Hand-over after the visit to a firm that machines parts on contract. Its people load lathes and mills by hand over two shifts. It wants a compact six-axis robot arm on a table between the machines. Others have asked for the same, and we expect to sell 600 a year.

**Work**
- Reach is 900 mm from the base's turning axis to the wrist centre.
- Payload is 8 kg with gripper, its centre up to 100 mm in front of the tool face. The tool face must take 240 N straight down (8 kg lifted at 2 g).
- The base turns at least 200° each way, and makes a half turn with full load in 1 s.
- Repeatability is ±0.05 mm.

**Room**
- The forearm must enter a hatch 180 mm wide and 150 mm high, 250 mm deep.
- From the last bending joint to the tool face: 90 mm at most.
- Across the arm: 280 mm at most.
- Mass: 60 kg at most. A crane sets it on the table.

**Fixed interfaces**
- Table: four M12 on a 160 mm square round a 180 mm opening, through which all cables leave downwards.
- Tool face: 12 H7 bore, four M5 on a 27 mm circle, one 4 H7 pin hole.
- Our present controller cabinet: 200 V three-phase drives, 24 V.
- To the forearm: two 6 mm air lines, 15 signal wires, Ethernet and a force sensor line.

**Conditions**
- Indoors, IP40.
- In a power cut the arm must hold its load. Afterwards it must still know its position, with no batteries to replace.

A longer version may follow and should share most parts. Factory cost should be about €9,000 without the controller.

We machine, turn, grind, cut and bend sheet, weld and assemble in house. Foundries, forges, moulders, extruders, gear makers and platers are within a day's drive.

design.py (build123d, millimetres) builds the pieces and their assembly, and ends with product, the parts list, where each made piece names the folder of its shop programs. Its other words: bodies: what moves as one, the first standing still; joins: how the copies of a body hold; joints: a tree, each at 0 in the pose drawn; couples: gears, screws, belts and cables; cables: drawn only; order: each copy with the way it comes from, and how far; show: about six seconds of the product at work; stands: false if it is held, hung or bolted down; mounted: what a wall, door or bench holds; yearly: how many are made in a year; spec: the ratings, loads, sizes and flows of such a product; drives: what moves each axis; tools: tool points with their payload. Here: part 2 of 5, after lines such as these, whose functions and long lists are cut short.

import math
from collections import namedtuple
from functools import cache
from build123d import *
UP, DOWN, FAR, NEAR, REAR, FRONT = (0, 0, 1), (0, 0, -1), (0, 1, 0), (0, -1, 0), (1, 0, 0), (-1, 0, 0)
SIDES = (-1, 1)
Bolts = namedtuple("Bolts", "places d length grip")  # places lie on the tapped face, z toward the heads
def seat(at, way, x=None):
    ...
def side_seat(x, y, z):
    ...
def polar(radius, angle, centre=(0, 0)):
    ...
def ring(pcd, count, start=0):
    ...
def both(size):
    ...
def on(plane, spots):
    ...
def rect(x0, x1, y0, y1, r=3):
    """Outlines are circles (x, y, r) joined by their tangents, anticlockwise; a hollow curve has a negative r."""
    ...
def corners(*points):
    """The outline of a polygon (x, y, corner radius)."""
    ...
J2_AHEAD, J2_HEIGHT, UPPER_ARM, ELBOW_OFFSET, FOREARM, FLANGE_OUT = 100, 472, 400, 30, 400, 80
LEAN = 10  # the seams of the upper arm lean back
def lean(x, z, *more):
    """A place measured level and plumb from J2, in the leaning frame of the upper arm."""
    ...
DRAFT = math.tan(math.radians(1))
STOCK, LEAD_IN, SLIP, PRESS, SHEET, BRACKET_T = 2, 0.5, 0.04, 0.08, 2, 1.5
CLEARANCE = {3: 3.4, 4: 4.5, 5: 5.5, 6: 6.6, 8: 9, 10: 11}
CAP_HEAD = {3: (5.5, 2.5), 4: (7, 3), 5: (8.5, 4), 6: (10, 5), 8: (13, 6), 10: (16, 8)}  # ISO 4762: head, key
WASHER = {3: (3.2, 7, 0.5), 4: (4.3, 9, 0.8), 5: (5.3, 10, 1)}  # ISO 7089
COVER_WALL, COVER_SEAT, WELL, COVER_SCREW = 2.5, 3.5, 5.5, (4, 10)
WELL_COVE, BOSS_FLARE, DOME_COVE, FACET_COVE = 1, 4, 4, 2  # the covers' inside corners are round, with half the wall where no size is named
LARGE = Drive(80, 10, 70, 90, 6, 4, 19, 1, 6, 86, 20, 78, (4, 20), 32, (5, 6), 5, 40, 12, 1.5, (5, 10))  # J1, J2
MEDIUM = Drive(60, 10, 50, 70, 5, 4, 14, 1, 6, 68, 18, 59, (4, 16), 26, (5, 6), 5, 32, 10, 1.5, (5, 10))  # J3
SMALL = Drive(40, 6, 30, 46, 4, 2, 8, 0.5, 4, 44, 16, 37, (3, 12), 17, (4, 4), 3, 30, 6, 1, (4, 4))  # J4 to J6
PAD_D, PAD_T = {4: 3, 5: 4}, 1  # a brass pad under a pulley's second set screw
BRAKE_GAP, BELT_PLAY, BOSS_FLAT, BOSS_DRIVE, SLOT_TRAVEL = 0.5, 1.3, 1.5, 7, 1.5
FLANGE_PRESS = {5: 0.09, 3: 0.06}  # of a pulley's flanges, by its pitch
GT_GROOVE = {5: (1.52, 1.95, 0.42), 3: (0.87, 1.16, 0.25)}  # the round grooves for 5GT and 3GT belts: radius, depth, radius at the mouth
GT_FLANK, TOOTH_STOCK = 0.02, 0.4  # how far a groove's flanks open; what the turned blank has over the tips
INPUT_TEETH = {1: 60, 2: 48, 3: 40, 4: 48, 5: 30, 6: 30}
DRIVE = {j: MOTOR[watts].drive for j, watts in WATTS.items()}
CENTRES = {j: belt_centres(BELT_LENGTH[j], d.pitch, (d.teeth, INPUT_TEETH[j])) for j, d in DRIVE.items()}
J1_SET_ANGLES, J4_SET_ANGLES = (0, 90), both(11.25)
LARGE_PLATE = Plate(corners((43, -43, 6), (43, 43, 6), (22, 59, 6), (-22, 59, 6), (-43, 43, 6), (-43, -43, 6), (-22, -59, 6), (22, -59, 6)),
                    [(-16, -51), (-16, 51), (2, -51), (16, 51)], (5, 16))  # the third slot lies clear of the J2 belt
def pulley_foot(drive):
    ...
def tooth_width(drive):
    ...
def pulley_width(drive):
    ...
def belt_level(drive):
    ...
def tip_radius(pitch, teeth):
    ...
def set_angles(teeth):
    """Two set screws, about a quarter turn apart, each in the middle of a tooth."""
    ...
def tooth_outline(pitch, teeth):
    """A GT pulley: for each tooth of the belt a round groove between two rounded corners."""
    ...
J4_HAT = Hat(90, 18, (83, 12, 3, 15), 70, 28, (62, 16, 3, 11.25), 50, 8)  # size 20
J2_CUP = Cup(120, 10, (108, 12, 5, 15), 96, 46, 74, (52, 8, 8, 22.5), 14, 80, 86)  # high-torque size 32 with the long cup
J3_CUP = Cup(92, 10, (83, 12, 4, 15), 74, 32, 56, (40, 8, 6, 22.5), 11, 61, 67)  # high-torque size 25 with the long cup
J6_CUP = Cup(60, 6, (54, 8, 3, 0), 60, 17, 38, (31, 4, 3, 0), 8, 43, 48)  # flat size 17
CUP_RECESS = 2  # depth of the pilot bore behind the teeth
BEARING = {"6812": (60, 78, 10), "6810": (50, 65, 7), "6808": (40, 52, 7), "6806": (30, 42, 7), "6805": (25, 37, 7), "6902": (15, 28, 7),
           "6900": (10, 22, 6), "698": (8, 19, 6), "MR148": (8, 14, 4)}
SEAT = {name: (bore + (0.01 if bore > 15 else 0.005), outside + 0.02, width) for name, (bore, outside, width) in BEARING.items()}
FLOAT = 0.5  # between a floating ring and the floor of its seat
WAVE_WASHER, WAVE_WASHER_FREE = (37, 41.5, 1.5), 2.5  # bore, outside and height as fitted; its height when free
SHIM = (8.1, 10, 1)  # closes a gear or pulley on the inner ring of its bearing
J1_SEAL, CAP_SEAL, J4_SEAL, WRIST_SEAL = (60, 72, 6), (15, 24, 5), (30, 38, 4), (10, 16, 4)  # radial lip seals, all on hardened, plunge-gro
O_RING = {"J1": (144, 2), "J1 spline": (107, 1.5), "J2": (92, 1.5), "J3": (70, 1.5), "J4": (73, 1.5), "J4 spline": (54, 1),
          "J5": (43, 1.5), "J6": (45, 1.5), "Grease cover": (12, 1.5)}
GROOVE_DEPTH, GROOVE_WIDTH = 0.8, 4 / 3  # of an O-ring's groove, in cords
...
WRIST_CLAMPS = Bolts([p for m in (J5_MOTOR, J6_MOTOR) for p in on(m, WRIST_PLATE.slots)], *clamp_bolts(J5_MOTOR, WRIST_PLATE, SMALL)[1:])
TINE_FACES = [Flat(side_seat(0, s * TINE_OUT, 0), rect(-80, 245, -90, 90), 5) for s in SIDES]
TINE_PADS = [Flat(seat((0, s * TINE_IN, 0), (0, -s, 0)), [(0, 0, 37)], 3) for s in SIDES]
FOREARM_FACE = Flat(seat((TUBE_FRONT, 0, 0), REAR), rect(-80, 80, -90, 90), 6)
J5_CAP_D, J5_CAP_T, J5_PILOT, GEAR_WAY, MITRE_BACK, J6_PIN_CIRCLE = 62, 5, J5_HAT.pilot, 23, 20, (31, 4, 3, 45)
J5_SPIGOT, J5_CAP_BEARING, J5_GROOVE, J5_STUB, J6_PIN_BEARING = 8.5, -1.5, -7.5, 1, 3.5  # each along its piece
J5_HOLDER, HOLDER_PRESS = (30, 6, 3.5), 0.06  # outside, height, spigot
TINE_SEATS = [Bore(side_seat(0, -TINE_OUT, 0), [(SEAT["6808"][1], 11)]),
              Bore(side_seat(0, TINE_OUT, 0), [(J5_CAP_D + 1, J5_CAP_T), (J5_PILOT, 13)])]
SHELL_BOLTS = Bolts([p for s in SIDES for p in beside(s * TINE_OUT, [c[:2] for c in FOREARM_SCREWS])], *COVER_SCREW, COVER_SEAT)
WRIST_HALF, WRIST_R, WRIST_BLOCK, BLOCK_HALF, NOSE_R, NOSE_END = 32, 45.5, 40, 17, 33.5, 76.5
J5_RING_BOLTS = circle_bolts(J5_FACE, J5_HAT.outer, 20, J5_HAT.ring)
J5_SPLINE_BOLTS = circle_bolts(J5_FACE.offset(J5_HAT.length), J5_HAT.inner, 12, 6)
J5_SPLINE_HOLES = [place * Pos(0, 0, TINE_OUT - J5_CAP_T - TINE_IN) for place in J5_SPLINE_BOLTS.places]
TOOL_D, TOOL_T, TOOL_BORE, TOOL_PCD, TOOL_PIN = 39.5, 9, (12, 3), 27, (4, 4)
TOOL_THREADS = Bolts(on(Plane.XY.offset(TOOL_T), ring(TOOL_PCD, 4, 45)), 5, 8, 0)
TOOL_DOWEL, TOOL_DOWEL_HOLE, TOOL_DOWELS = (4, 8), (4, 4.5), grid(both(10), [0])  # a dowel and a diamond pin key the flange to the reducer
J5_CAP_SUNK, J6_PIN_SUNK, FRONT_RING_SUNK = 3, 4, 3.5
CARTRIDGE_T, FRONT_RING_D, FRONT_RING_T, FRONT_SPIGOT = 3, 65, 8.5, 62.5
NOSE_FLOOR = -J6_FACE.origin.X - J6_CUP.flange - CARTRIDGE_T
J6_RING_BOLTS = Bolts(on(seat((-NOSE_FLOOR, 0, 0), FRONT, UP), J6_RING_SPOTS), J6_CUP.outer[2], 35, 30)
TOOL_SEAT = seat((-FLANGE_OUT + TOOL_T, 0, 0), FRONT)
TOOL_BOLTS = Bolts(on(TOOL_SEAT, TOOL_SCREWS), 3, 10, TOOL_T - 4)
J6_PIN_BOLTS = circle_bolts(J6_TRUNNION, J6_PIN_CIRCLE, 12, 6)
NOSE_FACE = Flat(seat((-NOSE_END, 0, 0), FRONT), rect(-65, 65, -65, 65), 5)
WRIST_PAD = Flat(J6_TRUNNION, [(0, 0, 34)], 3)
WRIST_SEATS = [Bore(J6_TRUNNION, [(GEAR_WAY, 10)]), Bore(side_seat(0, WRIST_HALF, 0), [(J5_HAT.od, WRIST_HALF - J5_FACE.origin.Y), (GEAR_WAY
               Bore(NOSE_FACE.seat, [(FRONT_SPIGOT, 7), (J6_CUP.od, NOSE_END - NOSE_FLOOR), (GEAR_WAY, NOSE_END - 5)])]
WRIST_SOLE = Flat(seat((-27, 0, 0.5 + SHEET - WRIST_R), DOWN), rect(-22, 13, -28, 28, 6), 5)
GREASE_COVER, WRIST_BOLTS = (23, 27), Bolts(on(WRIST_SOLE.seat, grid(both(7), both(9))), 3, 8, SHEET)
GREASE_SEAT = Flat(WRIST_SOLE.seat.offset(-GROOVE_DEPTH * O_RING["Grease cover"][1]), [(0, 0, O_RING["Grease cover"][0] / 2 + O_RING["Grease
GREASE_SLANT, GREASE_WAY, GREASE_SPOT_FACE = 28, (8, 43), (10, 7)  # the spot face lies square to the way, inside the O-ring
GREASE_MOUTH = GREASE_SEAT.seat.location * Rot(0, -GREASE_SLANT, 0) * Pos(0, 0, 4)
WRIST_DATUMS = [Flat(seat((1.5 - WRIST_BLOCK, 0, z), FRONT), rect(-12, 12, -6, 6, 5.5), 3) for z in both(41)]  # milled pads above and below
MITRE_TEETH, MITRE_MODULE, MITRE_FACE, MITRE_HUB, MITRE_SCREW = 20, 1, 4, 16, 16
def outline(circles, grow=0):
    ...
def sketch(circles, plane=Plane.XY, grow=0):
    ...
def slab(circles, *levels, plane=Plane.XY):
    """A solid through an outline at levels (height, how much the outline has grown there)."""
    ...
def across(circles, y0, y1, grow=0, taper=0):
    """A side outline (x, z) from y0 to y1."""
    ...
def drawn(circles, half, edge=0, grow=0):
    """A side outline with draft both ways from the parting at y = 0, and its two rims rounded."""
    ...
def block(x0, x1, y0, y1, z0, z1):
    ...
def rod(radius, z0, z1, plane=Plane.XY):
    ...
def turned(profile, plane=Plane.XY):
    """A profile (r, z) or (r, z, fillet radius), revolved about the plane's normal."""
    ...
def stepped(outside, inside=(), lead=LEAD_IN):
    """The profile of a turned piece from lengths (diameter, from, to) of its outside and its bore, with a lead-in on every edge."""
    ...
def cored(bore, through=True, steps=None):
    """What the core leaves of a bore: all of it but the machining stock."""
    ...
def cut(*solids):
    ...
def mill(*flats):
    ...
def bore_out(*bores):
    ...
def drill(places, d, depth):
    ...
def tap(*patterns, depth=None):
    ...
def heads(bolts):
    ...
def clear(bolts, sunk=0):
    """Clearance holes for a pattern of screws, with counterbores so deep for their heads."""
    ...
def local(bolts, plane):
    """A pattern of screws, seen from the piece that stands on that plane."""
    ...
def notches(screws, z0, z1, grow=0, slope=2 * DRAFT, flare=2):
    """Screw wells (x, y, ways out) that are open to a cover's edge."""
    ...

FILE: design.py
def pin_holes(screws, height=COVER_SEAT):
    return [turned([(0, -1), (2.25, -1), (2.25 + DRAFT * (height + 2), height + 1), (0, height + 1)], Plane((x, y, 0))) for x, y, *_ in screws]


def arch(x0, x1, z=0, less=0, taper=0):
    """The section of elbow and forearm, flat at the sides and arched above and below, from x0 to x1."""
    wires = []
    for x, off in ((x0, less), (x1, less + taper)):
        half, high, crease = ARCH[0] - off, ARCH[1] - off, ARCH[2] - off / 2
        arcs = [Edge.make_three_point_arc((x, s * half, z + s * crease), (x, 0, z + s * high), (x, -s * half, z + s * crease)) for s in SIDES]
        wires.append(Wire([arcs[0], Edge.make_line(arcs[0] @ 1, arcs[1] @ 0), arcs[1], Edge.make_line(arcs[1] @ 1, arcs[0] @ 0)]))
    return Solid.make_loft(wires, ruled=True)


# ---------------------------------------------------------------- castings: the skin as cast, the cored room, then the machining
def bolt_recess(side, wall=0):
    rows = [(WAIST_HALF - wall, *RECESS_FLOOR), (BOX_HALF - wall, *RECESS_MOUTH)]
    rows.append(tuple(b + (b - a) / 8 for a, b in zip(*rows)))
    return Solid.make_loft([Plane.XZ.offset(-side * y) * outline(rect(-40, x + wall / 2, -30, z + wall / 2, 8)) for y, x, z in rows[::2]], ruled=True)


@cache
def base_skin():
    box = corners((0, BOX_BOTTOM - STOCK, 4), (BOX_REAR + STOCK, BOX_BOTTOM - STOCK, 3), (BOX_REAR + STOCK, BOX_TOP + STOCK, 3),
                  (BOX_STEP, BOX_TOP + STOCK, 1.5), (BOX_STEP, BOX_ROOF, 4), (0, BOX_ROOF, 4))
    column = [(0, 12), (COLUMN_FOOT_R + 5, 12), (COLUMN_FOOT_R + 5, FOOT_H - 1), (COLUMN_FOOT_R, FOOT_H + 2, 5), (COLUMN_R, COLUMN_KNEE),
              (COLUMN_R, BASE_TOP + STOCK), (0, BASE_TOP + STOCK)]
    with BuildPart() as skin:
        add(drawn(box, BOX_HALF, edge=2))
        cut(*(bolt_recess(side) for side in SIDES))
        add(turned(column))
        add(drawn(rect(-FOOT_HALF, FOOT_REAR, -STOCK, FOOT_H, 2), FOOT_HALF)
            & slab(rect(-FOOT_HALF - 1, FOOT_REAR + 1, -FOOT_HALF - 0.5, FOOT_HALF + 0.5, 10), (-5, 0), (25, 0)))
        add(drawn(rect(-DATUM - STOCK, -90, -1.5, FOOT_H - 0.5, 1), DATUM_HALF))
        add(across(rect(-DATUM_HALF, DATUM_HALF, -1, FOOT_H - 1, 1), 90, DATUM + STOCK, taper=DRAFT))
        add([across([(x, STRIP_Z, r) for x, _, r in STRIP], s * 70, s * FOOT_HALF, 7.5, 0.2) for s in SIDES])
        add(across(rect(PORT_AT[0] - PORT_HALF, PORT_AT[0] + PORT_HALF, PORT_AT[1] - PORT_HALF + 2, PORT_AT[1] + PORT_HALF, 4), 84, DATUM, 1, 0.08))
    return skin.part


@cache
def base_room():
    inside, rear = BOX_HALF - BASE_WALL, BOX_REAR - BASE_WALL
    with BuildPart() as room:
        add(slab(rect(5, rear, -inside + 0.5, inside - 0.5, 4), (20, 0), (BOX_TOP - 10, 0)))
        cut(*(bolt_recess(side, BASE_WALL) for side in SIDES))
        add(rod(inside, 14, DECK_UNDER))
        cut(rod(COLUMN_R + 2, DECK_UNDER - 1.5, BASE_TOP), rod(43, DECK_UNDER - 6.5, DECK_UNDER))
        cut(*(block(CENTRES[1] + x - J1_LUG_HALF, CENTRES[1] + x + J1_LUG_HALF, *sorted((math.copysign(43, y), math.copysign(90, y))), J1_LEDGE - 10, J1_LEDGE + STOCK)
              for x, y in LARGE_PLATE.slots))
        add(slab(rect(123, 207, -70, 70, 10), (BOX_TOP - 12, 0), (BOX_TOP + 8, 0)))
        add(slab(rect(120, 202, -52, 52, 10), (0, 0), (22, 0)))
        add(slab(rect(-69, 69, 22, 219, 8), (-10, 0), (8, 0), plane=BOX_REAR_FACE.seat))
        add([cored(J1_SEATS), cored(CONNECTOR_RECESS)])
    return room.part


def make_base():
    with BuildPart() as base:
        add(base_skin())
        cut(base_room())
        mill(FOOT_FACE, BOX_UNDERSIDE, COLUMN_FACE, BOX_TOP_FACE, BOX_REAR_FACE, J1_LEDGES, FRONT_DATUM, SIDE_DATUM, PORT_PAD, *STRIP_POCKETS, *FOOT_SEATS)
        bore_out(J1_SEATS, CONNECTOR_RECESS, PORT)
        drill(on(Plane.XY.offset(FOOT_SEAT), FOOT_HOLES), FOOT_HOLE, FOOT_SEAT)
        clear(J1_SPLINE_BOLTS)
        drill([place * Pos(0, 0, J1_SPOT_FACE[1]) for place in heads(J1_SPLINE_BOLTS)], *J1_SPOT_FACE)
        drill([place * Pos(0, 0, STOP_SPOT_FACE[1]) for place in J1_STOPS.places], *STOP_SPOT_FACE)
        tap(TOP_COVER_BOLTS, depth=10)
        tap(REAR_PLATE_BOLTS, BOTTOM_COVER_BOLTS, CONNECTOR_BOLTS, PORT_BOLTS, STRIP_BOLTS, J1_CLAMPS, J1_STOPS)
    return base.part


def tray(cheek, screws, y0, y1):
    """The hollow of a cheek, inside its rim and screw bosses."""
    bosses = [across([(x, z, 6.5), (*polar(12, way, (x, z)), 9)], y0 * 0.9, y1 * 1.1) for x, z, way in screws]
    return across(cheek, y0, y1, -6).cut(*bosses)


@cache
def shoulder_skin():
    turret = [(0, TURRET_FOOT - 6), (TURRET_R, TURRET_FOOT - 6), (TURRET_R, TURRET_KNEE, 25), (TURRET_R - 18, TURRET_KNEE + 32), (0, TURRET_KNEE + 32)]
    barrel = [(-24, 349, 62), (60, 300, 6), (60, 380, 6), (22, BARREL_TOP - 25, 25)]
    lug = corners((-LUG_OUT, TURRET_FOOT - STOCK, 1), (-80, TURRET_FOOT - STOCK, 1), (-80, 320, 2), (-LUG_OUT, 270, 3))
    with BuildPart() as skin:
        add(turned(turret) & drawn(rect(-120, 120, TURRET_FOOT - STOCK, 400), 100))
        add([across(barrel, -CHEEK_IN - 1, CHEEK_IN + 1), drawn(lug, 11)])
        cut(slab(rect(BACK_FACE + STOCK + 1.5, 150, BACK_FOOT + 0.5, 450, 2), (-100, 100 * DRAFT), (0, 0), (100, 100 * DRAFT), plane=Plane.XZ))
        add([across(CHEEK, s * CHEEK_IN, s * (CHEEK_OUT + STOCK), 0.3, DRAFT) for s in SIDES])
        add([slab([(at.X, y, EYE_PAD_R) for y in (at.Y, math.copysign(CHEEK_IN, at.Y))], (BARREL_TOP - 1, 0), (at.Z + EYE_SPOT_FACE[1], -0.5))
             for at in (place.position for place in EYE_THREADS.places)])
    return skin.part


@cache
def shoulder_room():
    inside, back = CHEEK_IN - 8, BACK_FACE - 7
    turret = [(0, TURRET_FLOOR + 7), (28, TURRET_FLOOR + 7), (34, TURRET_FLOOR), (TURRET_R - 7, TURRET_FLOOR), (TURRET_R - 7, TURRET_KNEE - 3),
              (TURRET_R - 21, TURRET_KNEE + 22), (0, TURRET_KNEE + 22)]
    with BuildPart() as room:
        add(turned(turret) & block(-100, back, -inside, inside, 0, 500))
        add(across([(-24, 349, 55), (back - 6, 300, 6), (back - 6, 386, 6), (20, BARREL_TOP - 27, 20)], -inside, inside))
        cut(*(block(at.X - EYE_BOSS[0], at.X + EYE_BOSS[0], *sorted((at.Y - math.copysign(EYE_BOSS[0], at.Y), math.copysign(CHEEK_IN, at.Y))), at.Z - EYE_BOSS[1], at.Z)
              for at in (place.position for place in EYE_THREADS.places)))
        add([tray(CHEEK, CHEEK_SCREWS, s * TRAY_FLOOR, s * (CHEEK_OUT + 6)) for s in SIDES])
        add(across(rect(-52, 28, 288, 384, 24), 5 - inside, -TRAY_FLOOR - 2))
        add([slab(rect(-43, 43, -42, 42, 6), (-15, 0), (5, 0), plane=J2_MOTOR), rod(5, -15, 15, Plane(J2_MOTOR.location * Pos(*J2_LEAD)))])
        add(slab(J2_POCKET.outline, (STOCK, -STOCK), (15, -STOCK), plane=J2_MOTOR))
        add(slab(rect(-51, -12, 294, 372, 8), (-12, 0), (10, 0), plane=BACK_SEAT.seat))
        add([cored(bore) for bore in (*J2_SEATS, TURRET_SEATS)])
    return room.part


def make_shoulder():
    with BuildPart() as shoulder:
        add(shoulder_skin())
        cut(shoulder_room())
        mill(TURRET_FACE, *CHEEK_FACES, J2_POCKET, BACK_SEAT)
        bore_out(TURRET_SEATS, *J2_SEATS)
        drill([place * Pos(0, 0, EYE_SPOT_FACE[1]) for place in EYE_THREADS.places], *EYE_SPOT_FACE)
        tap(CHEEK_BOLTS, J1_RING_BOLTS, J2_RING_BOLTS, J2_PIN_BOLTS, J2_CLAMPS, BACK_BOLTS, CONTROL_BOLTS, EYE_THREADS)
        tap(SHOULDER_BRACKET_BOLTS, depth=TRAY_FLOOR - CHEEK_IN)
    return shoulder.part


def back_cover_hull(wall=0):
    rows = [(h - (wall if k else wall / 4), half - wall, z0 + wall, z1 - wall * (0.4 if k else 1.1)) for k, (h, half, z0, z1) in enumerate(BACK_ROWS)]
    return Solid.make_loft([Plane.XY.offset(h) * outline(rect(-half, half, z0, z1, 4)) for h, half, z0, z1 in rows], ruled=True)


def back_cover_skin():
    return back_cover_hull().cut(*notches(BACK_SCREWS, BACK_BOLTS.grip, 50))


def back_cover_room():
    bosses = [block(*sorted((s * BACK_BOSS, s * 75)), BACK_PAD[1] - 9, BACK_PAD[1] + 9, BACK_PAD[2] - 4, BACK_PAD[2] + 4) for s in SIDES]
    return back_cover_hull(BACK_WALL).cut(*notches(BACK_SCREWS, -6, 50, BACK_WALL - 0.5), *bosses)


def make_shoulder_back_cover():
    with BuildPart() as cover:
        add(back_cover_skin())
        cut(back_cover_room())
        mill(BACK_RIM, *BACK_PADS)
        clear(local(BACK_BOLTS, BACK_SEAT.seat))
        drill(BACK_HOLE_PLACES, *BACK_HOLE)
    return cover.part


@cache
def drum_skin():
    with BuildPart() as skin:
        add(drawn(DRUM, ARM_HALF, ARM_EDGE, 0.3) & drawn(rect(-100, 100, -100, LOWER_SEAM + STOCK), 75))
        add(across([(*STOP_BOSS, STOP_BOSS_R)], 6 - ARM_HALF, -ARM_HALF - STOCK, 0.5, 0.1))
        add(across(DRUM_HUB.outline, 6 - ARM_HALF, -ARM_HALF - STOCK, -1, 0.1))
    return skin.part


@cache
def drum_room():
    with BuildPart() as room:
        add(across([(0, 0, DRUM_R - 8), (50, 52, 8), (-38, 52, 8)], 8 - ARM_HALF, ARM_HALF - 8))
        cut(rod(DRUM_BARREL_R, J2_OUTPUT - 5, 70, side_seat(0, 0.001, 0)), rod(45, J2_OUTPUT - DRUM_WEB - STOCK, 70, side_seat(0, 0.001, 0)))
        cut(rod(46, ARM_HALF - 17, 70, side_seat(0, -0.001, 0)))
        add(slab(rect(-30, 33, -56, 40, 12), (DRUM_BARREL_R + 2, 0), (LOWER_SEAM + 8, 0)))
        add([cored(DRUM_SEATS[0]), cored(DRUM_SEATS[1], through=False)])
    return room.part


def make_upper_arm_drum():
    with BuildPart() as drum:
        add(drum_skin())
        cut(drum_room())
        mill(DRUM_FACE, DRUM_HUB, DRUM_SPOT, STOP_SEAT)
        bore_out(*DRUM_SEATS)
        clear(J2_OUTPUT_BOLTS)
        tap(ARM_BOLTS, STOP_HOLE, STOP_PAD_STUD)
        drill(on(DRUM_FACE.seat, LOWER_DOWELS) + J2_DOWELS, *DOWEL_HOLE)
    return drum.part


def waist_section(height, depth, width, r):
    """A round-cornered section, with draft from the parting at y = 0."""
    mid, slope = ARM_MID - (height - LOWER_SEAM) * math.tan(math.radians(LEAN)), 2
    rise = math.tan(math.radians(slope)) * (width / 2 - r)
    centre = (depth / 2 - r - rise / 2, width / 2 - r)
    quarter = [(centre[0] + r + rise, 0), *(polar(r, angle, centre) for angle in (slope, 45, 90))]
    p = [(mid + sx * x, sy * y, height) for sx, sy in ((1, 1), (-1, 1), (-1, -1), (1, -1)) for x, y in quarter[::sx * sy]]
    return Wire([edge for k in (0, 8) for edge in (Edge.make_line(p[k], p[k + 1]), Edge.make_three_point_arc(*p[k + 1:k + 4]), Edge.make_line(p[k + 3], p[k + 4]),
                                                   Edge.make_three_point_arc(*p[k + 4:k + 7]), Edge.make_line(p[k + 6], p[k + 7]))])


@cache
def extension_skin():
    low, high = WAIST_ROWS[0], WAIST_ROWS[-1]
    with BuildPart() as skin:
        for rows in (WAIST_ROWS[:3], WAIST_ROWS[2:5], WAIST_ROWS[4:]):  # lower flare, waist, upper flare
            add(Solid.make_loft([waist_section(*row) for row in rows]))
        add(Solid.make_loft([waist_section(LOWER_SEAM - 5, *low[1:]), waist_section(*low)], ruled=True))
        add(Solid.make_loft([waist_section(*high), waist_section(UPPER_SEAM + 5, *high[1:])], ruled=True))
        add(drawn(rect(-110, 110, LOWER_SEAM - STOCK, UPPER_SEAM + STOCK), 75), mode=Mode.INTERSECT)
    return skin.part


@cache
def extension_room():
    under = UPPER_SEAM - TOP_FLANGE - STOCK
    with BuildPart() as room:
        add(turned([(0, LOWER_SEAM - 8), (CORE_R, LOWER_SEAM - 8), (CORE_R, 136, 20), (CORE_R + 12, under, 4), (0, under)], Plane((CORE_MID, 0, 0))))
        add(slab(ARM_WAY, (under - 5, 0), (UPPER_SEAM + 8, 0)))
    return room.part

def make_upper_arm_extension():
    with BuildPart() as extension:
        add(extension_skin())
        cut(extension_room())
        mill(*EXTENSION_FACES, EXTENSION_SPOT, *BOLT_POCKETS)
        clear(ARM_BOLTS)
        clear(FORK_BOLTS)
        drill(on(EXTENSION_FACES[0].seat, LOWER_DOWELS) + on(EXTENSION_FACES[1].seat, UPPER_DOWELS), *DOWEL_HOLE)
    return extension.part


@cache
def fork_skin():
    tip = lean(ARM_FRONT, SCOOP_TIP)
    scoop = Plane(Pos(tip[0], 0, tip[1]) * Rot(0, SCOOP_SLOPE - LEAN, 0) * Pos(-SCOOP_R, 0, 0))
    with BuildPart() as skin:
        add(drawn(CROTCH, ARM_HALF, ARM_EDGE) & drawn(rect(-130, 110, UPPER_SEAM - STOCK, 400), 75))
        cut(rod(SCOOP_R, -20, 110, scoop) & block(-150, 0, -FORK_IN, FORK_IN, 150, 350))
        add([across(FORK_CHEEK, s * FORK_IN, s * (FORK_OUT + STOCK), 0.3, DRAFT) for s in SIDES])
    return skin.part


@cache
def fork_room():
    inside = [lean(-14, 210, 12), lean(62, 196, 12), lean(64, 249, 10), lean(12, 246, 36)]
    with BuildPart() as room:
        add(across(inside, 5 - FORK_IN, FORK_IN - 5) & block(-100, 100, -100, 100, UPPER_SEAM + 16, 400))
        add([tray(FORK_CHEEK, FORK_SCREWS, s * FORK_TRAY, s * (FORK_OUT + 6)) for s in SIDES])
        add([across([lean(22, 238, 38)], 10 - FORK_IN, -FORK_TRAY - 2), rod(4.5, -24, 6, Plane(J3_MOTOR.location * Pos(*J3_LEAD)))])
        add(slab(rect(-33, 33, -32, 32, 6), (-15, 0), (5, 0), plane=J3_MOTOR))
        add(slab(J3_POCKET.outline, (STOCK, -STOCK), (15, -STOCK), plane=J3_MOTOR))
        add(slab(ARM_WAY, (UPPER_SEAM - 8, 0), (UPPER_SEAM + 4, 0), (UPPER_SEAM + 20, 6)))
        add([cored(bore) for bore in J3_SEATS])
        add([FOLDED * (rod(ROLL_R, TUBE_FRONT, TUBE_REAR + 3, seat((0, 0, 0), REAR)) & block(0, FOREARM, *sorted((s * 50, s * 70)), -70, 70)) for s in SIDES])
    return room.part


def make_upper_arm_fork():
    with BuildPart() as fork:
        add(fork_skin())
        cut(fork_room())
        mill(FORK_FACE, *FORK_FACES, J3_POCKET)
        bore_out(*J3_SEATS)
        tap(FORK_BOLTS, FORK_COVER_BOLTS, J3_PIN_BOLTS, J3_CLAMPS, FORK_BRACKET_BOLTS)
        tap(J3_RING_BOLTS, depth=J3_SEAT - FORK_IN)
        drill(on(FORK_FACE.seat, UPPER_DOWELS), *DOWEL_HOLE)
    return fork.part


def stop_arc(grow=0):
    with BuildSketch() as arc:
        SlotArc(Edge.make_three_point_arc(*(polar(ARC_R, a) for a in (ARC_ENDS[0], sum(ARC_ENDS) / 2, ARC_ENDS[1]))), 2 * (ARC_HALF + grow))
    return arc.face()


@cache
def elbow_skin():
    seam = [polar(math.hypot(SEAM_OUT + STOCK, s * 120), SEAM_TILT + math.degrees(math.atan2(s * 120, SEAM_OUT + STOCK))) for s in SIDES]
    ends = corners((ELBOW_FRONT - STOCK, -120, 3), (*seam[0], 3), (*seam[1], 3), (ELBOW_FRONT - STOCK, 130, 3))
    with BuildPart() as skin:
        add(drawn(BELLY, ARCH[0], 12))
        add(arch(ELBOW_FRONT - 6, 90, ELBOW_OFFSET))
        add(drawn(rect(LID_X[0] - 1, LID_X[1] + 1, 70, LID.origin.Z + STOCK, 2), LID_HALF + 1))
        add(Solid.make_loft([Plane.XZ.offset(y) * stop_arc(grow).outer_wire() for y, grow in ((0, 1.5), (ARCH[0], 0.3))], ruled=True))
        add(drawn(ends, 65), mode=Mode.INTERSECT)
    return skin.part


@cache
def elbow_room():
    far, near = side_seat(0, 0.001, 0), side_seat(0, -0.001, 0)
    with BuildPart() as room:
        add(drawn(BELLY, ARCH[0] - ELBOW_WALL, 7, -ELBOW_WALL))
        add(arch(J4_WALL - 20, 110, ELBOW_OFFSET, ELBOW_WALL))
        cut(block(-120, J4_WALL, -70, 70, -90, 100), slab(rect(-90, 90, -120, 120), (8, 0), (80, 0), plane=SEAM))
        cut(*(slab([(x, y, 6), (*polar(14, way, (x, y)), 10)], (-12, 0), (10, 0), plane=SEAM) for x, y, way in DOME_SCREWS))
        cut(rod(45, J3_OUTPUT - 3, 60, far), rod(34, J3_OUTPUT - ELBOW_WEB - STOCK, 60, far), rod(39, ARCH[0] - 12, 60, near))
        cut(block(J4_LEDGE - J4_LEDGE_T, J4_LEDGE - 1, -60, -24, -70, -15), block(J4_LEDGE - 2, J4_LEDGE + STOCK, -37, -24, -43, -15))
        cut(across([(*polar(ARC_R, angle), 6) for angle in (ARC_ENDS[0], ARC_SCREWS[0])], -ARC_BOSS, -60), across([(*polar(ARC_R, ARC_SCREWS[1]), 6)], -ARC_BOSS, -60))
        cut(block(LID_X[0], LID_X[1], -32, 32, LID.origin.Z - 9, 95))
        add(slab(rect(LID_X[0] + 4, LID_X[1] - 5, -20, 20, 6), (-14, 0), (8, 0), plane=LID))
        add([cored(J4_SEATS), cored(ELBOW_SEATS[0]), cored(ELBOW_SEATS[1], through=False)])
    return room.part


def make_elbow():
    with BuildPart() as elbow:
        add(elbow_skin())
        cut(elbow_room())
        mill(ELBOW_FACE, SEAM_FACE, LID_FACE, J4_LEDGE_FACE, ELBOW_SPOT)
        extrude(side_seat(0, ARC_SEAT, 0) * stop_arc(ARC_SLOT / 2 - ARC_HALF), 3, dir=NEAR, mode=Mode.SUBTRACT)
        bore_out(J4_SEATS, *ELBOW_SEATS)
        clear(J3_OUTPUT_BOLTS)
        drill(J3_DOWELS, DOWEL[0], ELBOW_WEB)
        tap(J4_RING_BOLTS, DOME_BOLTS, LID_BOLTS, ARC_BOLTS, ARC_STOP)
        tap(J4_CLAMPS, depth=J4_LEDGE_T)
    return elbow.part


def tube_scoop(grow=0):
    x, depth, r = TUBE_SCOOP
    return slab([(x, ARCH[1] - depth + r, r)], (-60, grow + 60 * DRAFT), (0, grow), (60, grow + 60 * DRAFT), plane=Plane.XZ)


@cache
def tube_skin():
    with BuildPart() as skin:
        add(arch(TUBE_FRONT - 6, TUBE_REAR + 6) & drawn(rect(TUBE_FRONT - STOCK, TUBE_REAR + STOCK, -70, 70), 65))
        cut(tube_scoop())
    return skin.part


@cache
def tube_room():
    with BuildPart() as room:
        add(arch(TUBE_FRONT + 14, TUBE_SCREW_SEAT - STOCK, less=FOREARM_WALL))
        cut(tube_scoop(FOREARM_WALL))
        add(slab(rect(*both(TUBE_WINDOW[0]), *both(TUBE_WINDOW[1]), 8), (-16, 0), (8, 0), plane=TUBE_FACES[1].seat))
        add(cored(TUBE_SEATS))
    return room.part


def make_forearm_extension():
    with BuildPart() as tube:
        add(tube_skin())
        cut(tube_room())
        mill(*TUBE_FACES)
        bore_out(TUBE_SEATS)
        clear(TUBE_BOLTS)
        drill(TUBE_WAYS, *TUBE_WAY)
        drill([place * Pos(0, 0, CLIP_SPOT_FACE[1]) for place in CLIP_BOLTS.places], *CLIP_SPOT_FACE)
        tap(FOREARM_BOLTS, CLIP_BOLTS)
        drill(on(TUBE_FACES[1].seat, FOREARM_DOWELS), *DOWEL_HOLE)
    return tube.part


def forearm_outline(end, r=3):
    side = corners((0, -NOSE_HALF, 1), (STEP_X[0], -NOSE_HALF, 30), (STEP_X[1], -TAIL_HALF, 30), (end, -TAIL_HALF, r), (end, 0, 1))[1:4]
    return [(0, 0, NOSE_HALF), *side, *((x, -y, radius) for x, y, radius in side[::-1])]


def wrist_gap():
    """The room between the forearm's tines, less the pads for the J5 reducer and its support bearing."""
    return slab(rect(-90, CROTCH_X, -TINE_GAP, TINE_GAP, 20), (-70, 0), (70, 0)).cut(*(rod(pad.outline[0][2] - 1, -5, 1.5, pad.seat) for pad in TINE_PADS))


@cache
def forearm_hull():
    boss = [(0, SOCKET_CROWN), (SOCKET_BOSS_R, 0, 1), (SOCKET_BOSS_R, -50), (0, -50)]
    with BuildPart() as hull:
        add(drawn(forearm_outline(TUBE_FRONT + 8), TINE_OUT + STOCK))
        add(arch(TUBE_FRONT + 4, TUBE_FRONT - 24, less=-1, taper=8) & block(0, 300, -TINE_OUT + 2, TINE_OUT - 2, -70, 70))
        add(turned(boss, SOCKET_BOSS))
        add(drawn(rect(-70, TUBE_FRONT + STOCK, -90, 90), 50), mode=Mode.INTERSECT)
    return hull.part


@cache
def forearm_room():
    front, rear, low, high = CROTCH_X + 4, TUBE_FRONT - FOREARM_WEB - 1.5, NOSE_HALF - FOREARM_WALL, TAIL_HALF - FOREARM_WALL
    inside = corners((front, -low + 6, 4), (STEP_X[1] - 8, -high + 1, 10), (STEP_X[1] + 8, -high, 10), (rear, -high, 4), (rear, high, 4),
                     (STEP_X[1] + 8, high, 10), (STEP_X[1] - 8, high - 1, 10), (front, low - 6, 4))
    ledges = [block(x0, x1, *sorted((s * 10, s * (WRIST_LEDGE + STOCK))), *sorted((s * 15, s * 55)))
              for s in SIDES for x0, x1 in ((80, WRIST_MOTOR_X - 23.5), (WRIST_MOTOR_X + 23.5, WRIST_MOTOR_X + 34))]
    with BuildPart() as room:
        add(across(inside, -TINE_OUT - 8, TINE_OUT + 8))
        add(rod(SOCKET_BOSS_R - 4, -40, -5, SOCKET_BOSS) & block(0, rear, -30, 30, 0, 90))
        cut(*ledges)
        add(slab(rect(-24, 24, -22, 22, 12), (-20, 0), (8, 0), plane=FOREARM_FACE.seat))
        add([cored(bore) for bore in TINE_SEATS])
    return room.part


KEY_WAYS = [Pos(CROTCH_X - TUBE_FRONT - 18, 0, 0) * place for place in FOREARM_BOLTS.places]  # for the key of the forearm's screws
KEY_WAY, PLUG_L, PLUG_GRIP = (10, 26), 4, 0.15


def make_forearm():
    with BuildPart() as forearm:
        add(forearm_hull())
        cut(wrist_gap(), forearm_room())
        mill(FOREARM_FACE, *TINE_FACES, *WRIST_LEDGES, *FOREARM_SPOTS, *TINE_PADS, AIR_SEAT, *BOSS_SCALLOPS)
        bore_out(*TINE_SEATS)
        clear(FOREARM_BOLTS)
        drill(J5_SPLINE_HOLES, CLEARANCE[J5_SPLINE_BOLTS.d], TINE_OUT - J5_CAP_T - TINE_IN)
        drill(KEY_WAYS, *KEY_WAY)
        drill(on(FOREARM_FACE.seat, FOREARM_TIES), TIE_HOLE, FOREARM_WEB + STOCK)
        tap(SHELL_BOLTS, WRIST_CLAMPS, AIR_OUTLETS, FORCE_SOCKET)
        drill(on(FOREARM_FACE.seat, FOREARM_DOWELS), *DOWEL_HOLE)
    return forearm.part


@cache
def wrist_skin():
    def flank(y, x, z, corner):
        return Plane.XZ.offset(y) * outline(rect(-x, -1, -z, z, corner))

    rows = [(0, WRIST_BLOCK + 0.3, WRIST_R, 2), (BLOCK_HALF, WRIST_BLOCK, WRIST_R - 0.3, 2), (WRIST_HALF, WRIST_BLOCK - 1, 35, 12)]
    nose = [(0, 25), (WRIST_HALF - 0.4, 25), (WRIST_HALF - 0.4, WRIST_BLOCK + 1), (NOSE_R - 0.7, WRIST_BLOCK + 4), (NOSE_R, 66), (NOSE_R + 0.3, NOSE_END + 5), (0, NOSE_END + 5)]
    with BuildPart() as skin:
        add(drawn([(0, 0, WRIST_R)], WRIST_HALF))
        add(Solid.make_loft([flank(-y, *rest) for y, *rest in rows[:0:-1]] + [flank(*row) for row in rows], ruled=True))
        add(turned(nose, seat((0, 0, 0), FRONT)) & drawn(rect(-NOSE_END - STOCK, 0, -50, 50), 40))
        add(across([(0, 0, 21)], 1 - WRIST_HALF, -WRIST_HALF - 1.5, taper=0.1))
    return skin.part


@cache
def wrist_room():
    with BuildPart() as room:
        with BuildSketch(Plane.XZ.offset(-4)):
            SlotArc(Edge.make_three_point_arc(*(polar(30.5, a) for a in (-88, 0, 88))), 16)
        extrude(amount=WRIST_HALF + 8)
        add([cored(WRIST_SEATS[1], through=False, steps=1), cored(WRIST_SEATS[2], through=False, steps=2)])
    return room.part


def make_wrist():
    with BuildPart() as wrist:
        add(wrist_skin())
        cut(*wrist_room().solids())
        mill(NOSE_FACE, WRIST_PAD, WRIST_SOLE, GREASE_SEAT, *WRIST_DATUMS)
        bore_out(*WRIST_SEATS)
        drill([GREASE_MOUTH], *GREASE_SPOT_FACE)
        drill([GREASE_MOUTH], *GREASE_WAY)
        tap(J5_RING_BOLTS, J6_RING_BOLTS, J6_PIN_BOLTS, WRIST_BOLTS)
    return wrist.part


# ---------------------------------------------------------------- moulded covers: z = 0 on the rim; each is an outer form less its room
def crowned(circles, height, edge, wall=0):
    below = -1 if wall else 0
    solid = slab(circles, (below, -0.3 - wall - below * 2 * DRAFT), (height - wall, -0.3 - wall - 2 * DRAFT * (height - wall)))
    return solid.fillet(edge - wall, [e for e in solid.edges() if e.center().Z > height - wall - 0.01])


def blend(combined, parts, radius, above=-0.9):
    """Rounds the corners in which the parts of a solid meet, above that height."""
    solid = combined.solid()
    return solid.fillet(radius, [e for e in new_edges(*parts, combined=solid) if e.center().Z > above])


def less_wells(hull, screws, top=50):
    wells = [well.fillet(WELL_COVE, well.edges().group_by(Axis.Z)[0]) for well in notches(screws, COVER_SEAT, top)]
    return hull.cut(*wells, *pin_holes(screws))


def less_bosses(room, screws, wall, top=50):
    """A cover's room, less the wall round each screw well, which blends into the shell."""
    floor = room.bounding_box().min.Z + 0.1
    for boss in notches(screws, -2, top, wall - 0.2, flare=BOSS_FLARE):
        room = blend(room.cut(boss), (room, boss), wall / 2, floor)
    return room


def with_wells(hull, room, screws):
    return less_wells(hull, screws), less_bosses(room, screws, COVER_WALL)


def moulded(form, room):
    with BuildPart() as cover:
        add(form)
        cut(room)
    return cover.part


@cache
def shoulder_cover_forms():
    half = CENTRES[2] / 2
    shape = [(0, half, CHEEK_R), (-CHEEK_WAIST - WAIST_R, 0, -WAIST_R), (0, -half, CHEEK_R), (CHEEK_WAIST + WAIST_R, 0, -WAIST_R)]
    screws = [(s * CHEEK_SCREW, y, 90 - 90 * s) for s in SIDES for y in both(half)]
    return with_wells(crowned(shape, CHEEK_COVER_H, 18), crowned(shape, CHEEK_COVER_H, 18, COVER_WALL), screws)


def make_shoulder_cover():
    return moulded(*shoulder_cover_forms())


@cache
def fork_cover_forms(side):
    forms = with_wells(crowned(FORK_CHEEK, FORK_COVER_H, 13), crowned(FORK_CHEEK, FORK_COVER_H, 13, COVER_WALL), FORK_SCREWS)
    return [form.mirror(Plane.XZ) for form in forms] if side > 0 else forms


def make_near_upper_arm_cover():
    return moulded(*fork_cover_forms(-1))


def make_far_upper_arm_cover():
    return moulded(*fork_cover_forms(1))


def dome(wall=0):
    """A piece of a round-edged drum about J3, inside the elbow's outline."""
    r, half, edge = DOME_R - wall, ARCH[0] + 3 - wall, DOME_EDGE - wall
    drum = turned([(0, -half), (r, -half, edge), (r, half, edge), (0, half)], seat((0, 0, -SEAM_OUT), REAR, DOWN))
    rim = slab(DOME_RIM, (-1 if wall else 0, -wall), (50, -wall - 200 * DRAFT))
    return blend(drum & rim, (drum, rim), DOME_COVE) if wall else drum & rim


@cache
def elbow_cover_forms():
    return with_wells(dome(), dome(COVER_WALL), DOME_SCREWS)


def make_elbow_cover():
    return moulded(*elbow_cover_forms())


def shell_parts(wall=0):
    """The forearm cover: a flat tray, a faceted bulge behind, and a ramp up to it over the belt."""
    def facets(x, y0, y1, top0, top1, height, lean=0.0):
        points = [(y0 + wall, 6), (y1 - wall, 6), (top1 - wall * 0.5, height - wall), (top0 + wall * 0.5, height - wall)]
        section = Face(Wire.make_polygon([(x + lean * z, y, z) for y, z in points]))
        return (section.fillet_2d(FACET_COVE, section.vertices().sort_by(Axis.Z)[2:]) if wall else section).outer_wire()

    foot, last = TAIL_HALF - 1, len(BULGE_ROWS) - 1
    bulge = [facets(x + wall * (k == 0) - wall * (k == last), -foot, foot, -BULGE_HALF, BULGE_HALF + 9 * (k == 0) + 4 * (k == 1), h, DRAFT * (k == 0) - 0.04 * (k == last))
             for k, (x, h) in enumerate(BULGE_ROWS)]
    ramp = [facets(x + wall, 1 - NOSE_HALF, RAMP_TOP + 2, -BULGE_HALF - (31 - h) / 2, RAMP_TOP, h - 0.5) for x, h in RAMP_ROWS]
    return crowned(forearm_outline(SHELL_END, 6), SHELL_H, 4, wall), Solid.make_loft(bulge, ruled=True), Solid.make_loft(ramp)


def shell_hull():
    tray, bulge, ramp = shell_parts()
    hull = tray.fuse(bulge, ramp).clean().solid()
    seams = [e for e in new_edges(tray, bulge, ramp, combined=hull) if RAMP_COVE_FROM < e.center().X < STEP_X[1] + 1]  # the steep corners beside the ramp
    return hull.fillet(SHELL_WALL / 2, [e for e in seams if e.center().Y > 0 or e.center().Z < SHELL_H + 0.1])


def shell_room():
    tray, bulge, ramp = shell_parts(SHELL_WALL)
    front, rear = FOREARM_SCREWS[:-2], FOREARM_SCREWS[-2:]
    first, *_, last = bulge.faces().sort_by(Axis.X)
    bulge = less_bosses(bulge.fillet(SHELL_WALL / 2, [e for end in (first, last) for e in end.edges().sort_by(Axis.Z)[1:]]), rear, SHELL_WALL)
    room = less_bosses(less_bosses(tray, rear, SHELL_WALL).fuse(bulge, ramp).clean().solid(), front, SHELL_WALL)
    return room.fuse(slab(panel_cutout(), (-2 * SHELL_WALL, 0), (-SHELL_WALL, 0), plane=USER_SOCKET))


def panel_cutout(x=0, y=0):
    """The window for a D-sub of shell size E or for the RJ45 jack, with an open ear for each screw."""
    (half, high), ear = (size / 2 for size in PANEL_WINDOW), CLEARANCE[3] / 2
    end = [(half - 1.5, 1.5 - high, 1.5), (half + 0.5, -ear - 0.5, -0.5), (DSUB_PITCH / 2, 0, ear), (half + 0.5, ear + 0.5, -0.5), (half - 1.5, high - 1.5, 1.5)]
    return [(x + s * u, y + s * v, r) for s in SIDES for u, v, r in end]


def socket_window():
    return slab(panel_cutout(), (-SHELL_WALL, 0), (0, 0.07), plane=USER_SOCKET)


@cache
def forearm_cover_forms():
    return less_wells(shell_hull(), FOREARM_SCREWS), shell_room()


def make_forearm_cover():
    with BuildPart() as cover:
        add(moulded(*forearm_cover_forms()))
        cut(socket_window())
    return cover.part


# ---------------------------------------------------------------- turned pieces; their profiles are in TURNED
def radial(z, radius, angles):
    return [Rot(0, 0, a) * seat((radius, 0, z), REAR).location for a in angles]


def set_screws(z, shaft_r, screw, angles):
    """Set screws whose tips bear on a shaft."""
    return Bolts(radial(z, shaft_r + screw[1], angles), *screw, 0)


def tap_across(screws, outside, bore_r):
    """Tapped holes for set screws from the outside into the bore; a deep one is opened out above its thread."""
    for place in screws.places:
        top = math.hypot(place.position.X, place.position.Y)
        drill([place * Pos(0, 0, outside - top)], screws.d, outside - bore_r + 2)
        if outside - top > 8:
            drill([place * Pos(0, 0, outside - top)], CLEARANCE[screws.d], outside - top - 1)


def shaft_flats(radius, z0, z1, angles):
    cut(*(Rot(0, 0, a) * block(radius, radius + 5, -20, 20, z0, z1) for a in angles))


def cut_teeth(pitch, teeth, z0, z1):
    """The grooves and lands of a pulley for a toothed belt."""
    with BuildSketch(Plane.XY.offset(z0)) as waste:
        Circle(tip_radius(pitch, teeth) + 1)
        add(sketch(tooth_outline(pitch, teeth)), mode=Mode.SUBTRACT)
    extrude(waste.sketch, z1 - z0, dir=UP, mode=Mode.SUBTRACT)


def flange_seat(drive):
    return 2 * math.floor(tip_radius(drive.pitch, drive.teeth) - GT_GROOVE[drive.pitch][1]) - 3


def cap_profile(cup):
    body, (_, seat_d, width) = cup.outer[0] - CAP_HEAD[cup.outer[2]][0] - 3, SEAT["6902"]
    return stepped([(cup.pilot - SLIP, -CUP_RECESS, 0), (cup.od, 0, CAP_RIM), (body, CAP_RIM, 6), (36, 6, CAP_HUB)],
                   [(seat_d, -CUP_RECESS, width - 1), (CAP_SEAL[1], width - 1, 12), (18, 12, CAP_HUB)])


def trunnion_profile(pin):
    bore, _, width = SEAT[pin.bearing]
    end = -pin.shoulder - width - 1
    return stepped([(bore, end, -pin.shoulder), (bore + 4, -pin.shoulder, -pin.pilot_h), (pin.pilot - SLIP, -pin.pilot_h, 0), (pin.od, 0, pin.flange)],
                   [(pin.bore, end, pin.flange)], 0.8)


SIZES = {"Large": LARGE, "Medium": MEDIUM, "Small": SMALL}
TIP = {j: 2 * tip_radius(d.pitch, INPUT_TEETH[j]) for j, d in DRIVE.items()}
J1_PULLEY_AT = J1_FACE.origin.Z - J1_LEDGE - belt_level(LARGE) - tooth_width(LARGE) / 2  # J1 to J4 each from its reducer's z = 0
J2_PULLEY_AT = J2_LEDGE + pulley_foot(LARGE) + LARGE.rim - J2_SEAT
J3_PULLEY_AT = J3_LEDGE + pulley_foot(MEDIUM) + MEDIUM.rim - J3_SEAT
J4_PULLEY_AT = J4_FACE.origin.X - J4_MOTOR.origin.X + belt_level(SMALL) + tooth_width(SMALL) / 2
WRIST_PULLEY_AT = WRIST_LEDGE + pulley_foot(SMALL)
J1_PULLEY_BORE, CUP_PULLEY_BORE, J2_RECESS, SPACER_END, SPACER_BORE, J4_PULLEY_L, WRIST_SHAFT = 56, 14, 5, 29, 26, 24, 8
J4_HUB_D, J4_NECK = 48, (38, tooth_width(SMALL), 16)  # the cutter runs out in the neck

# J4's cam (35.6 across, inside its flexible bearing) is one piece with a short hollow shaft. The spacer is bolted to that shaft's flange, which lies behind
# the flexible bearing and clear of it. Spacer and shaft run in a 6806 on each side of the cam, in the elbow and in the J4 flange, each with a lip seal outside it.
J4_CAM, J4_CAM_SHOULDER, J4_RING_SHOULDER = J4_HAT.length - J4_HAT.recess - J4_HAT.wave_h, 37, 33  # where the cam begins; shoulders for the inner rings
J4_DISC, J4_DISC_D, J4_DISC_T, SPACER_DISC_T, SPACER_PILOT, SPACER_SPIGOT = 10, 47, 6, 3.5, 30, 2  # the bolted joint
J4_TRACK = J4_SEAL[0] - SLIP  # a bearing slides over a seal's track without touching it
J4_SPRING_SEAT = SEAT["6806"][2] + WAVE_WASHER[2]  # in the flange
J4_SEAL_SEAT = J4_SPRING_SEAT + FLOAT + J4_SEAL[2]
J4_COLLAR_AT = J4_PULLEY_AT - J4_PULLEY_L + BEARING["6805"][2] - J4_HAT.length - J4_HUB_T  # the sleeve's collar bears on the 6805
MINI_SHAFT, MINI_OD, MINI_W = SEAT["MR148"]
J5_SEAL_AT, CROSS_SEAL_AT = J5_CAP_BEARING - WRIST_SEAL[2] - 0.5, J6_PIN_BEARING - WRIST_SEAL[2] - 0.5  # the floors of their seats
CROSS_TRACK = (WRIST_SEAL[0], MITRE_BACK + SHIM[2] + MINI_W, WRIST_HALF + J6_PIN_BEARING)  # the seal's track stands proud, with a bearing against each end
CROSS_LANDS = [(WRIST_SHAFT - SLIP, 7, MITRE_BACK + 0.5), (MINI_SHAFT, MITRE_BACK + 0.5, CROSS_TRACK[1]), CROSS_TRACK, (MINI_SHAFT, CROSS_TRACK[2], WRIST_PULLEY_AT - 0.5),
               (WRIST_SHAFT - SLIP, WRIST_PULLEY_AT - 0.5, WRIST_PULLEY_AT + pulley_width(SMALL))]
J5_NECK = (J5_PILOT - 2 * GROOVE_DEPTH * O_RING["J5"][1], J5_GROOVE, J5_GROOVE + GROOVE_WIDTH * O_RING["J5"][1])  # for the O-ring on the cap's spigot
J6_NECK = (J6_CUP.pilot - 2 * GROOVE_DEPTH * O_RING["J6"][1], 0.2 - CUP_RECESS - CARTRIDGE_T, -CARTRIDGE_T)  # it presses an O-ring into the spline's pilot bore
TURNED = {
    **{f"{name} drive boss": stepped([(d.boss, d.plate + 1, pulley_foot(d))], [(d.shaft, d.plate + 1, pulley_foot(d))]) for name, d in SIZES.items()},
    **{f"{name} motor pulley": stepped([(flange_seat(d) + FLANGE_PRESS[d.pitch], 0, d.rim), (2 * tip_radius(d.pitch, d.teeth) + TOOTH_STOCK, d.rim, d.rim + tooth_width(d)),
                                        (flange_seat(d) + FLANGE_PRESS[d.pitch], d.rim + tooth_width(d), pulley_width(d))], [(d.shaft, 0, pulley_width(d))], 0.3)
       for name, d in SIZES.items()},
    **{f"{name} pulley flange": stepped([(round(2 * tip_radius(d.pitch, d.teeth) + d.pitch), 0, d.rim)], [(flange_seat(d), 0, d.rim)], 0) for name, d in SIZES.items()},
    "J1 input pulley": stepped([(TIP[1] + TOOTH_STOCK, 0, tooth_width(LARGE))], [(J1_PULLEY_BORE, 0, tooth_width(LARGE))]),
    "J2 input pulley": stepped([(TIP[2] + TOOTH_STOCK, 0, tooth_width(LARGE))], [(40, 0, J2_RECESS), (CUP_PULLEY_BORE, J2_RECESS, tooth_width(LARGE))]),
    "J3 input pulley": stepped([(TIP[3] + TOOTH_STOCK, 0, tooth_width(MEDIUM))], [(CUP_PULLEY_BORE, 0, tooth_width(MEDIUM))]),
    "J4 input pulley": stepped([(TIP[4] + TOOTH_STOCK, 0, J4_NECK[2] - 1), (J4_HUB_D, J4_NECK[2] - 1, J4_PULLEY_L)],
                               [(SPACER_END, 0, 9), (33, 9, J4_PULLEY_L - 7), (BEARING["6805"][1] + SLIP, J4_PULLEY_L - 7, J4_PULLEY_L)], 0.3),
    "J1 cable sleeve": stepped([(J1_SLEEVE_D - 0.5, J1_SLEEVE_FOOT, SLEEVE_TOP - 10), (J1_SLEEVE_D + PRESS, SLEEVE_TOP - 10, SLEEVE_TOP)],
                               [(J1_SLEEVE_BORE, J1_SLEEVE_FOOT, SLEEVE_TOP)]),
    "J2 input cap": cap_profile(J2_CUP),
    "J3 input cap": cap_profile(J3_CUP),
    "J2 trunnion": trunnion_profile(J2_PIN),
    "J3 trunnion": trunnion_profile(J3_PIN),
    "J4 spacer": stepped([(SPACER_END - SLIP, J4_PULLEY_AT - 8.5, J4_PULLEY_AT), (J4_TRACK, J4_PULLEY_AT, -SEAT["6806"][2]), (SEAT["6806"][0], -SEAT["6806"][2], 0),
                          (J4_RING_SHOULDER, 0, J4_DISC - SPACER_DISC_T), (J4_DISC_D, J4_DISC - SPACER_DISC_T, J4_DISC), (SPACER_PILOT - SLIP, J4_DISC, J4_DISC + SPACER_SPIGOT)],
                         [(SPACER_BORE, J4_PULLEY_AT - 8.5, J4_DISC + SPACER_SPIGOT)], 0.3),
    "J4 flange": stepped([(J4_FLANGE_D - SLIP, -3, J4_FLANGE_T), (HOLDER_D, J4_FLANGE_T, J4_HUB_T)],
                         [(J4_HAT.spline_d, -3, 0), (SEAT["6806"][1], 0, J4_SPRING_SEAT), (J4_SEAL[1], J4_SPRING_SEAT, J4_SEAL_SEAT), (J4_SLEEVE_D, J4_SEAL_SEAT, J4_HUB_T)]),
    "J4 cable sleeve": stepped([(J4_SLEEVE_D - SLIP, -J4_SLEEVE_L, J4_COLLAR_AT), (J4_COLLAR[0], J4_COLLAR_AT, J4_COLLAR_AT + J4_COLLAR[1]),
                                (J4_SLEEVE_D - SLIP, J4_COLLAR_AT + J4_COLLAR[1], SHEET)], [(J4_SLEEVE_BORE, -J4_SLEEVE_L, SHEET)], 0.4),
    "J5 input cap": stepped([(J5_PILOT - SLIP, -J5_SPIGOT, 0), (J5_CAP_D, 0, J5_CAP_T)],
                            [(WRIST_SEAL[0] + 2, -J5_SPIGOT, J5_SEAL_AT), (WRIST_SEAL[1], J5_SEAL_AT, J5_CAP_BEARING), (SEAT["698"][1], J5_CAP_BEARING, J5_CAP_T)], 0.3),
    "J5 bearing holder": stepped([(GEAR_WAY + HOLDER_PRESS, -J5_HOLDER[2], 0), (J5_HOLDER[0], 0, J5_HOLDER[1])],
                                 [(11.5, -J5_HOLDER[2], J5_STUB - FLOAT), (MINI_OD, J5_STUB - FLOAT, J5_HOLDER[1])], 0.3),
    "J5 trunnion": stepped([(GEAR_WAY - SLIP, MITRE_BACK + 1 - WRIST_HALF, 0), (SEAT["6808"][0], 0, 9), (43, 9, 10)],
                           [(MINI_OD, MITRE_BACK + 1 - WRIST_HALF, MITRE_BACK + 5 - WRIST_HALF), (11.5, MITRE_BACK + 5 - WRIST_HALF, CROSS_SEAL_AT),
                            (WRIST_SEAL[1], CROSS_SEAL_AT, J6_PIN_BEARING), (SEAT["698"][1], J6_PIN_BEARING, 10)], 0.3),
    "J6 cross shaft": stepped(CROSS_LANDS, lead=0.3),
    "J6 bearing cartridge": stepped([J6_NECK, (J6_CUP.od - SLIP, -CARTRIDGE_T, 0), (GEAR_WAY - SLIP, 0, NOSE_FLOOR - MITRE_BACK - 1)],
                                    [(J6_NECK[0] - 4, *J6_NECK[1:]), (MINI_OD, -CARTRIDGE_T, MINI_W), (11.5, MINI_W, NOSE_FLOOR - MITRE_BACK - 5),
                                     (MINI_OD, NOSE_FLOOR - MITRE_BACK - 5, NOSE_FLOOR - MITRE_BACK - 1)], 0.3),
    "Front ring": stepped([(FRONT_SPIGOT - 0.2, 0, FRONT_RING_T - 1.8), (FRONT_RING_D, FRONT_RING_T - 1.8, FRONT_RING_T)], [(TOOL_D + 0.5, 0, FRONT_RING_T)]),
    "Tool flange": stepped([(TOOL_BORE[0] - SLIP, -2, 0), (TOOL_D, 0, TOOL_T)], [(6, -2, TOOL_T - TOOL_BORE[1]), (TOOL_BORE[0], TOOL_T - TOOL_BORE[1], TOOL_T)]),
}
INPUT_SET_SCREWS = {1: set_screws(tooth_width(LARGE) / 2, J1_PULLEY_BORE / 2 - INPUT_FLAT, (5, 10), J1_SET_ANGLES),
                    2: set_screws((tooth_width(LARGE) + J2_RECESS) / 2, CUP_PULLEY_BORE / 2 - INPUT_FLAT, (5, 10), set_angles(INPUT_TEETH[2])),
                    3: set_screws(tooth_width(MEDIUM) / 2, CUP_PULLEY_BORE / 2 - INPUT_FLAT, (5, 10), set_angles(INPUT_TEETH[3])),
                    4: set_screws(tooth_width(SMALL) / 2, (SPACER_END - SLIP) / 2, (4, 4), J4_SET_ANGLES)}
SPACER_BOLTS = circle_bolts(seat((0, 0, J4_DISC), DOWN), SPACER_CIRCLE, 8, SPACER_DISC_T)  # the joint takes liquid gasket
RETAINER_BOLTS = Bolts(on(Plane.XY.offset(J4_PULLEY_L), ring(42.2, 3, 60)), 3, 8, WASHER[3][2])  # their washers hold the sleeve's bearing
MITRE_SET_SCREW = set_screws(MITRE_SCREW, WRIST_SHAFT / 2 - SMALL.flat, (4, 4), [0])
FRONT_RING = J6_RING_BOLTS.places[0].position.X - CARTRIDGE_T - J6_CUP.flange - J6_CUP.depth + 1
FRONT_RING_SEAT = seat((FRONT_RING, 0, 0), FRONT, UP)


def boss_screws(drive):
    return set_screws((drive.plate + 1 + pulley_foot(drive) - BOSS_DRIVE) / 2, drive.shaft / 2 - drive.flat, drive.boss_screw, set_angles(drive.teeth))


def pulley_screws(drive):
    return set_screws(pulley_width(drive) / 2, drive.shaft / 2 - drive.flat, drive.pulley_screw, set_angles(drive.teeth))


def padded(screws):
    """Two set screws, the second of which stands back for its brass pad."""
    return screws._replace(places=[screws.places[0], screws.places[1] * Pos(0, 0, PAD_T)])


def make_drive_boss(size):
    drive = SIZES[size]
    with BuildPart() as boss:
        add(turned(TURNED[f"{size} drive boss"]))
        shaft_flats(drive.boss / 2 - BOSS_FLAT, pulley_foot(drive) - BOSS_DRIVE, pulley_foot(drive), (90, 270))
        tap_across(boss_screws(drive), drive.boss / 2, drive.shaft / 2)
    return boss.part


def make_motor_pulley(size):
    drive = SIZES[size]
    with BuildPart() as pulley:
        add(turned(TURNED[f"{size} motor pulley"]))
        cut_teeth(drive.pitch, drive.teeth, drive.rim, drive.rim + tooth_width(drive))
        tap_across(pulley_screws(drive), tip_radius(drive.pitch, drive.teeth), drive.shaft / 2)
    return pulley.part


def make_input_pulley(j):
    profile = TURNED[f"J{j} input pulley"]
    with BuildPart() as pulley:
        add(turned(profile))
        if j == 4:
            cut(rod(J4_HUB_D, *J4_NECK[1:]) - rod(J4_NECK[0] / 2, *J4_NECK[1:]))
            tap(RETAINER_BOLTS, depth=J4_PULLEY_L - J4_NECK[2])
        cut_teeth(DRIVE[j].pitch, INPUT_TEETH[j], 0, tooth_width(DRIVE[j]))
        tap_across(INPUT_SET_SCREWS[j], TIP[j] / 2, min(r for r, _ in profile))
    return pulley.part


def make_turned(name):
    with BuildPart() as piece:
        with BuildSketch(Plane.XZ):
            Polygon(*TURNED[name], align=None)
        revolve(axis=Axis.Z)
    return piece.part


def make_flanged(name, bolts, plane, sunk=0):
    """A cap, trunnion or ring with its circle of screw holes."""
    with BuildPart() as piece:
        add(make_turned(name))
        clear(local(bolts, plane), sunk)
    return piece.part


def make_j5_input_cap():
    with BuildPart() as cap:
        add(make_flanged("J5 input cap", J5_SPLINE_BOLTS, J5_CAP, J5_CAP_SUNK))
        cut(rod(J5_PILOT, *J5_NECK[1:]) - rod(J5_NECK[0] / 2, *J5_NECK[1:]))
    return cap.part


def make_j4_cable_sleeve():
    with BuildPart() as sleeve:
        add(make_turned("J4 cable sleeve"))
        cut(block(*both(J4_SLEEVE_D), *both(J4_NOTCH / 2), 0, SHEET))
    return sleeve.part


def make_j4_spacer():
    with BuildPart() as spacer:
        add(make_turned("J4 spacer"))
        clear(SPACER_BOLTS)
    return spacer.part


def make_j4_flange():
    with BuildPart() as flange:
        add(make_turned("J4 flange"))
        clear(local(J4_SPLINE_BOLTS, J4_OUT))
        tap(local(TUBE_BOLTS, J4_OUT), depth=J4_FLANGE_T + 3)
        tap(local(HOLDER_BOLTS, J4_OUT))
    return flange.part


def make_j6_cross_shaft():
    with BuildPart() as shaft:
        add(make_turned("J6 cross shaft"))
        shaft_flats(WRIST_SHAFT / 2 - SMALL.flat, 7, MITRE_BACK - 1, [0])
        shaft_flats(WRIST_SHAFT / 2 - SMALL.flat, WRIST_PULLEY_AT + 1, WRIST_PULLEY_AT + pulley_width(SMALL), set_angles(SMALL.teeth))
    return shaft.part


def make_tool_flange():
    face = Plane.XY.offset(TOOL_T)
    with BuildPart() as flange:
        add(make_turned("Tool flange"))
        clear(local(TOOL_BOLTS, TOOL_SEAT), TOOL_T - TOOL_BOLTS.grip)
        tap(TOOL_THREADS, depth=TOOL_T)
        drill(on(face, [(0, -TOOL_PCD / 2)]), *TOOL_PIN)
        drill(on(seat((0, 0, 0), DOWN), TOOL_DOWELS), *TOOL_DOWEL_HOLE)
    return flange.part


# ---------------------------------------------------------------- sheet pieces: z = 0 on the face that they lie on
def spots(bolts, plane):
    return [(p.position.X, p.position.Y) for p in local(bolts, plane).places if abs(p.position.Z) < 0.01]


def screw_holes(bolts, plane):
    return [[(x, y, CLEARANCE[bolts.d] / 2)] for x, y in spots(bolts, plane)]


def output_ring(cup, spot, thickness):
    """The ring under a reducer's output screws."""
    holes = [[(x, y, CLEARANCE[cup.inner[2]] / 2)] for x, y in circle_spots(cup.inner)]
    return [(0, 0, spot.outline[0][2] - 0.5)], thickness, [*holes, [(0, 0, cup.inner[0] / 4)]]
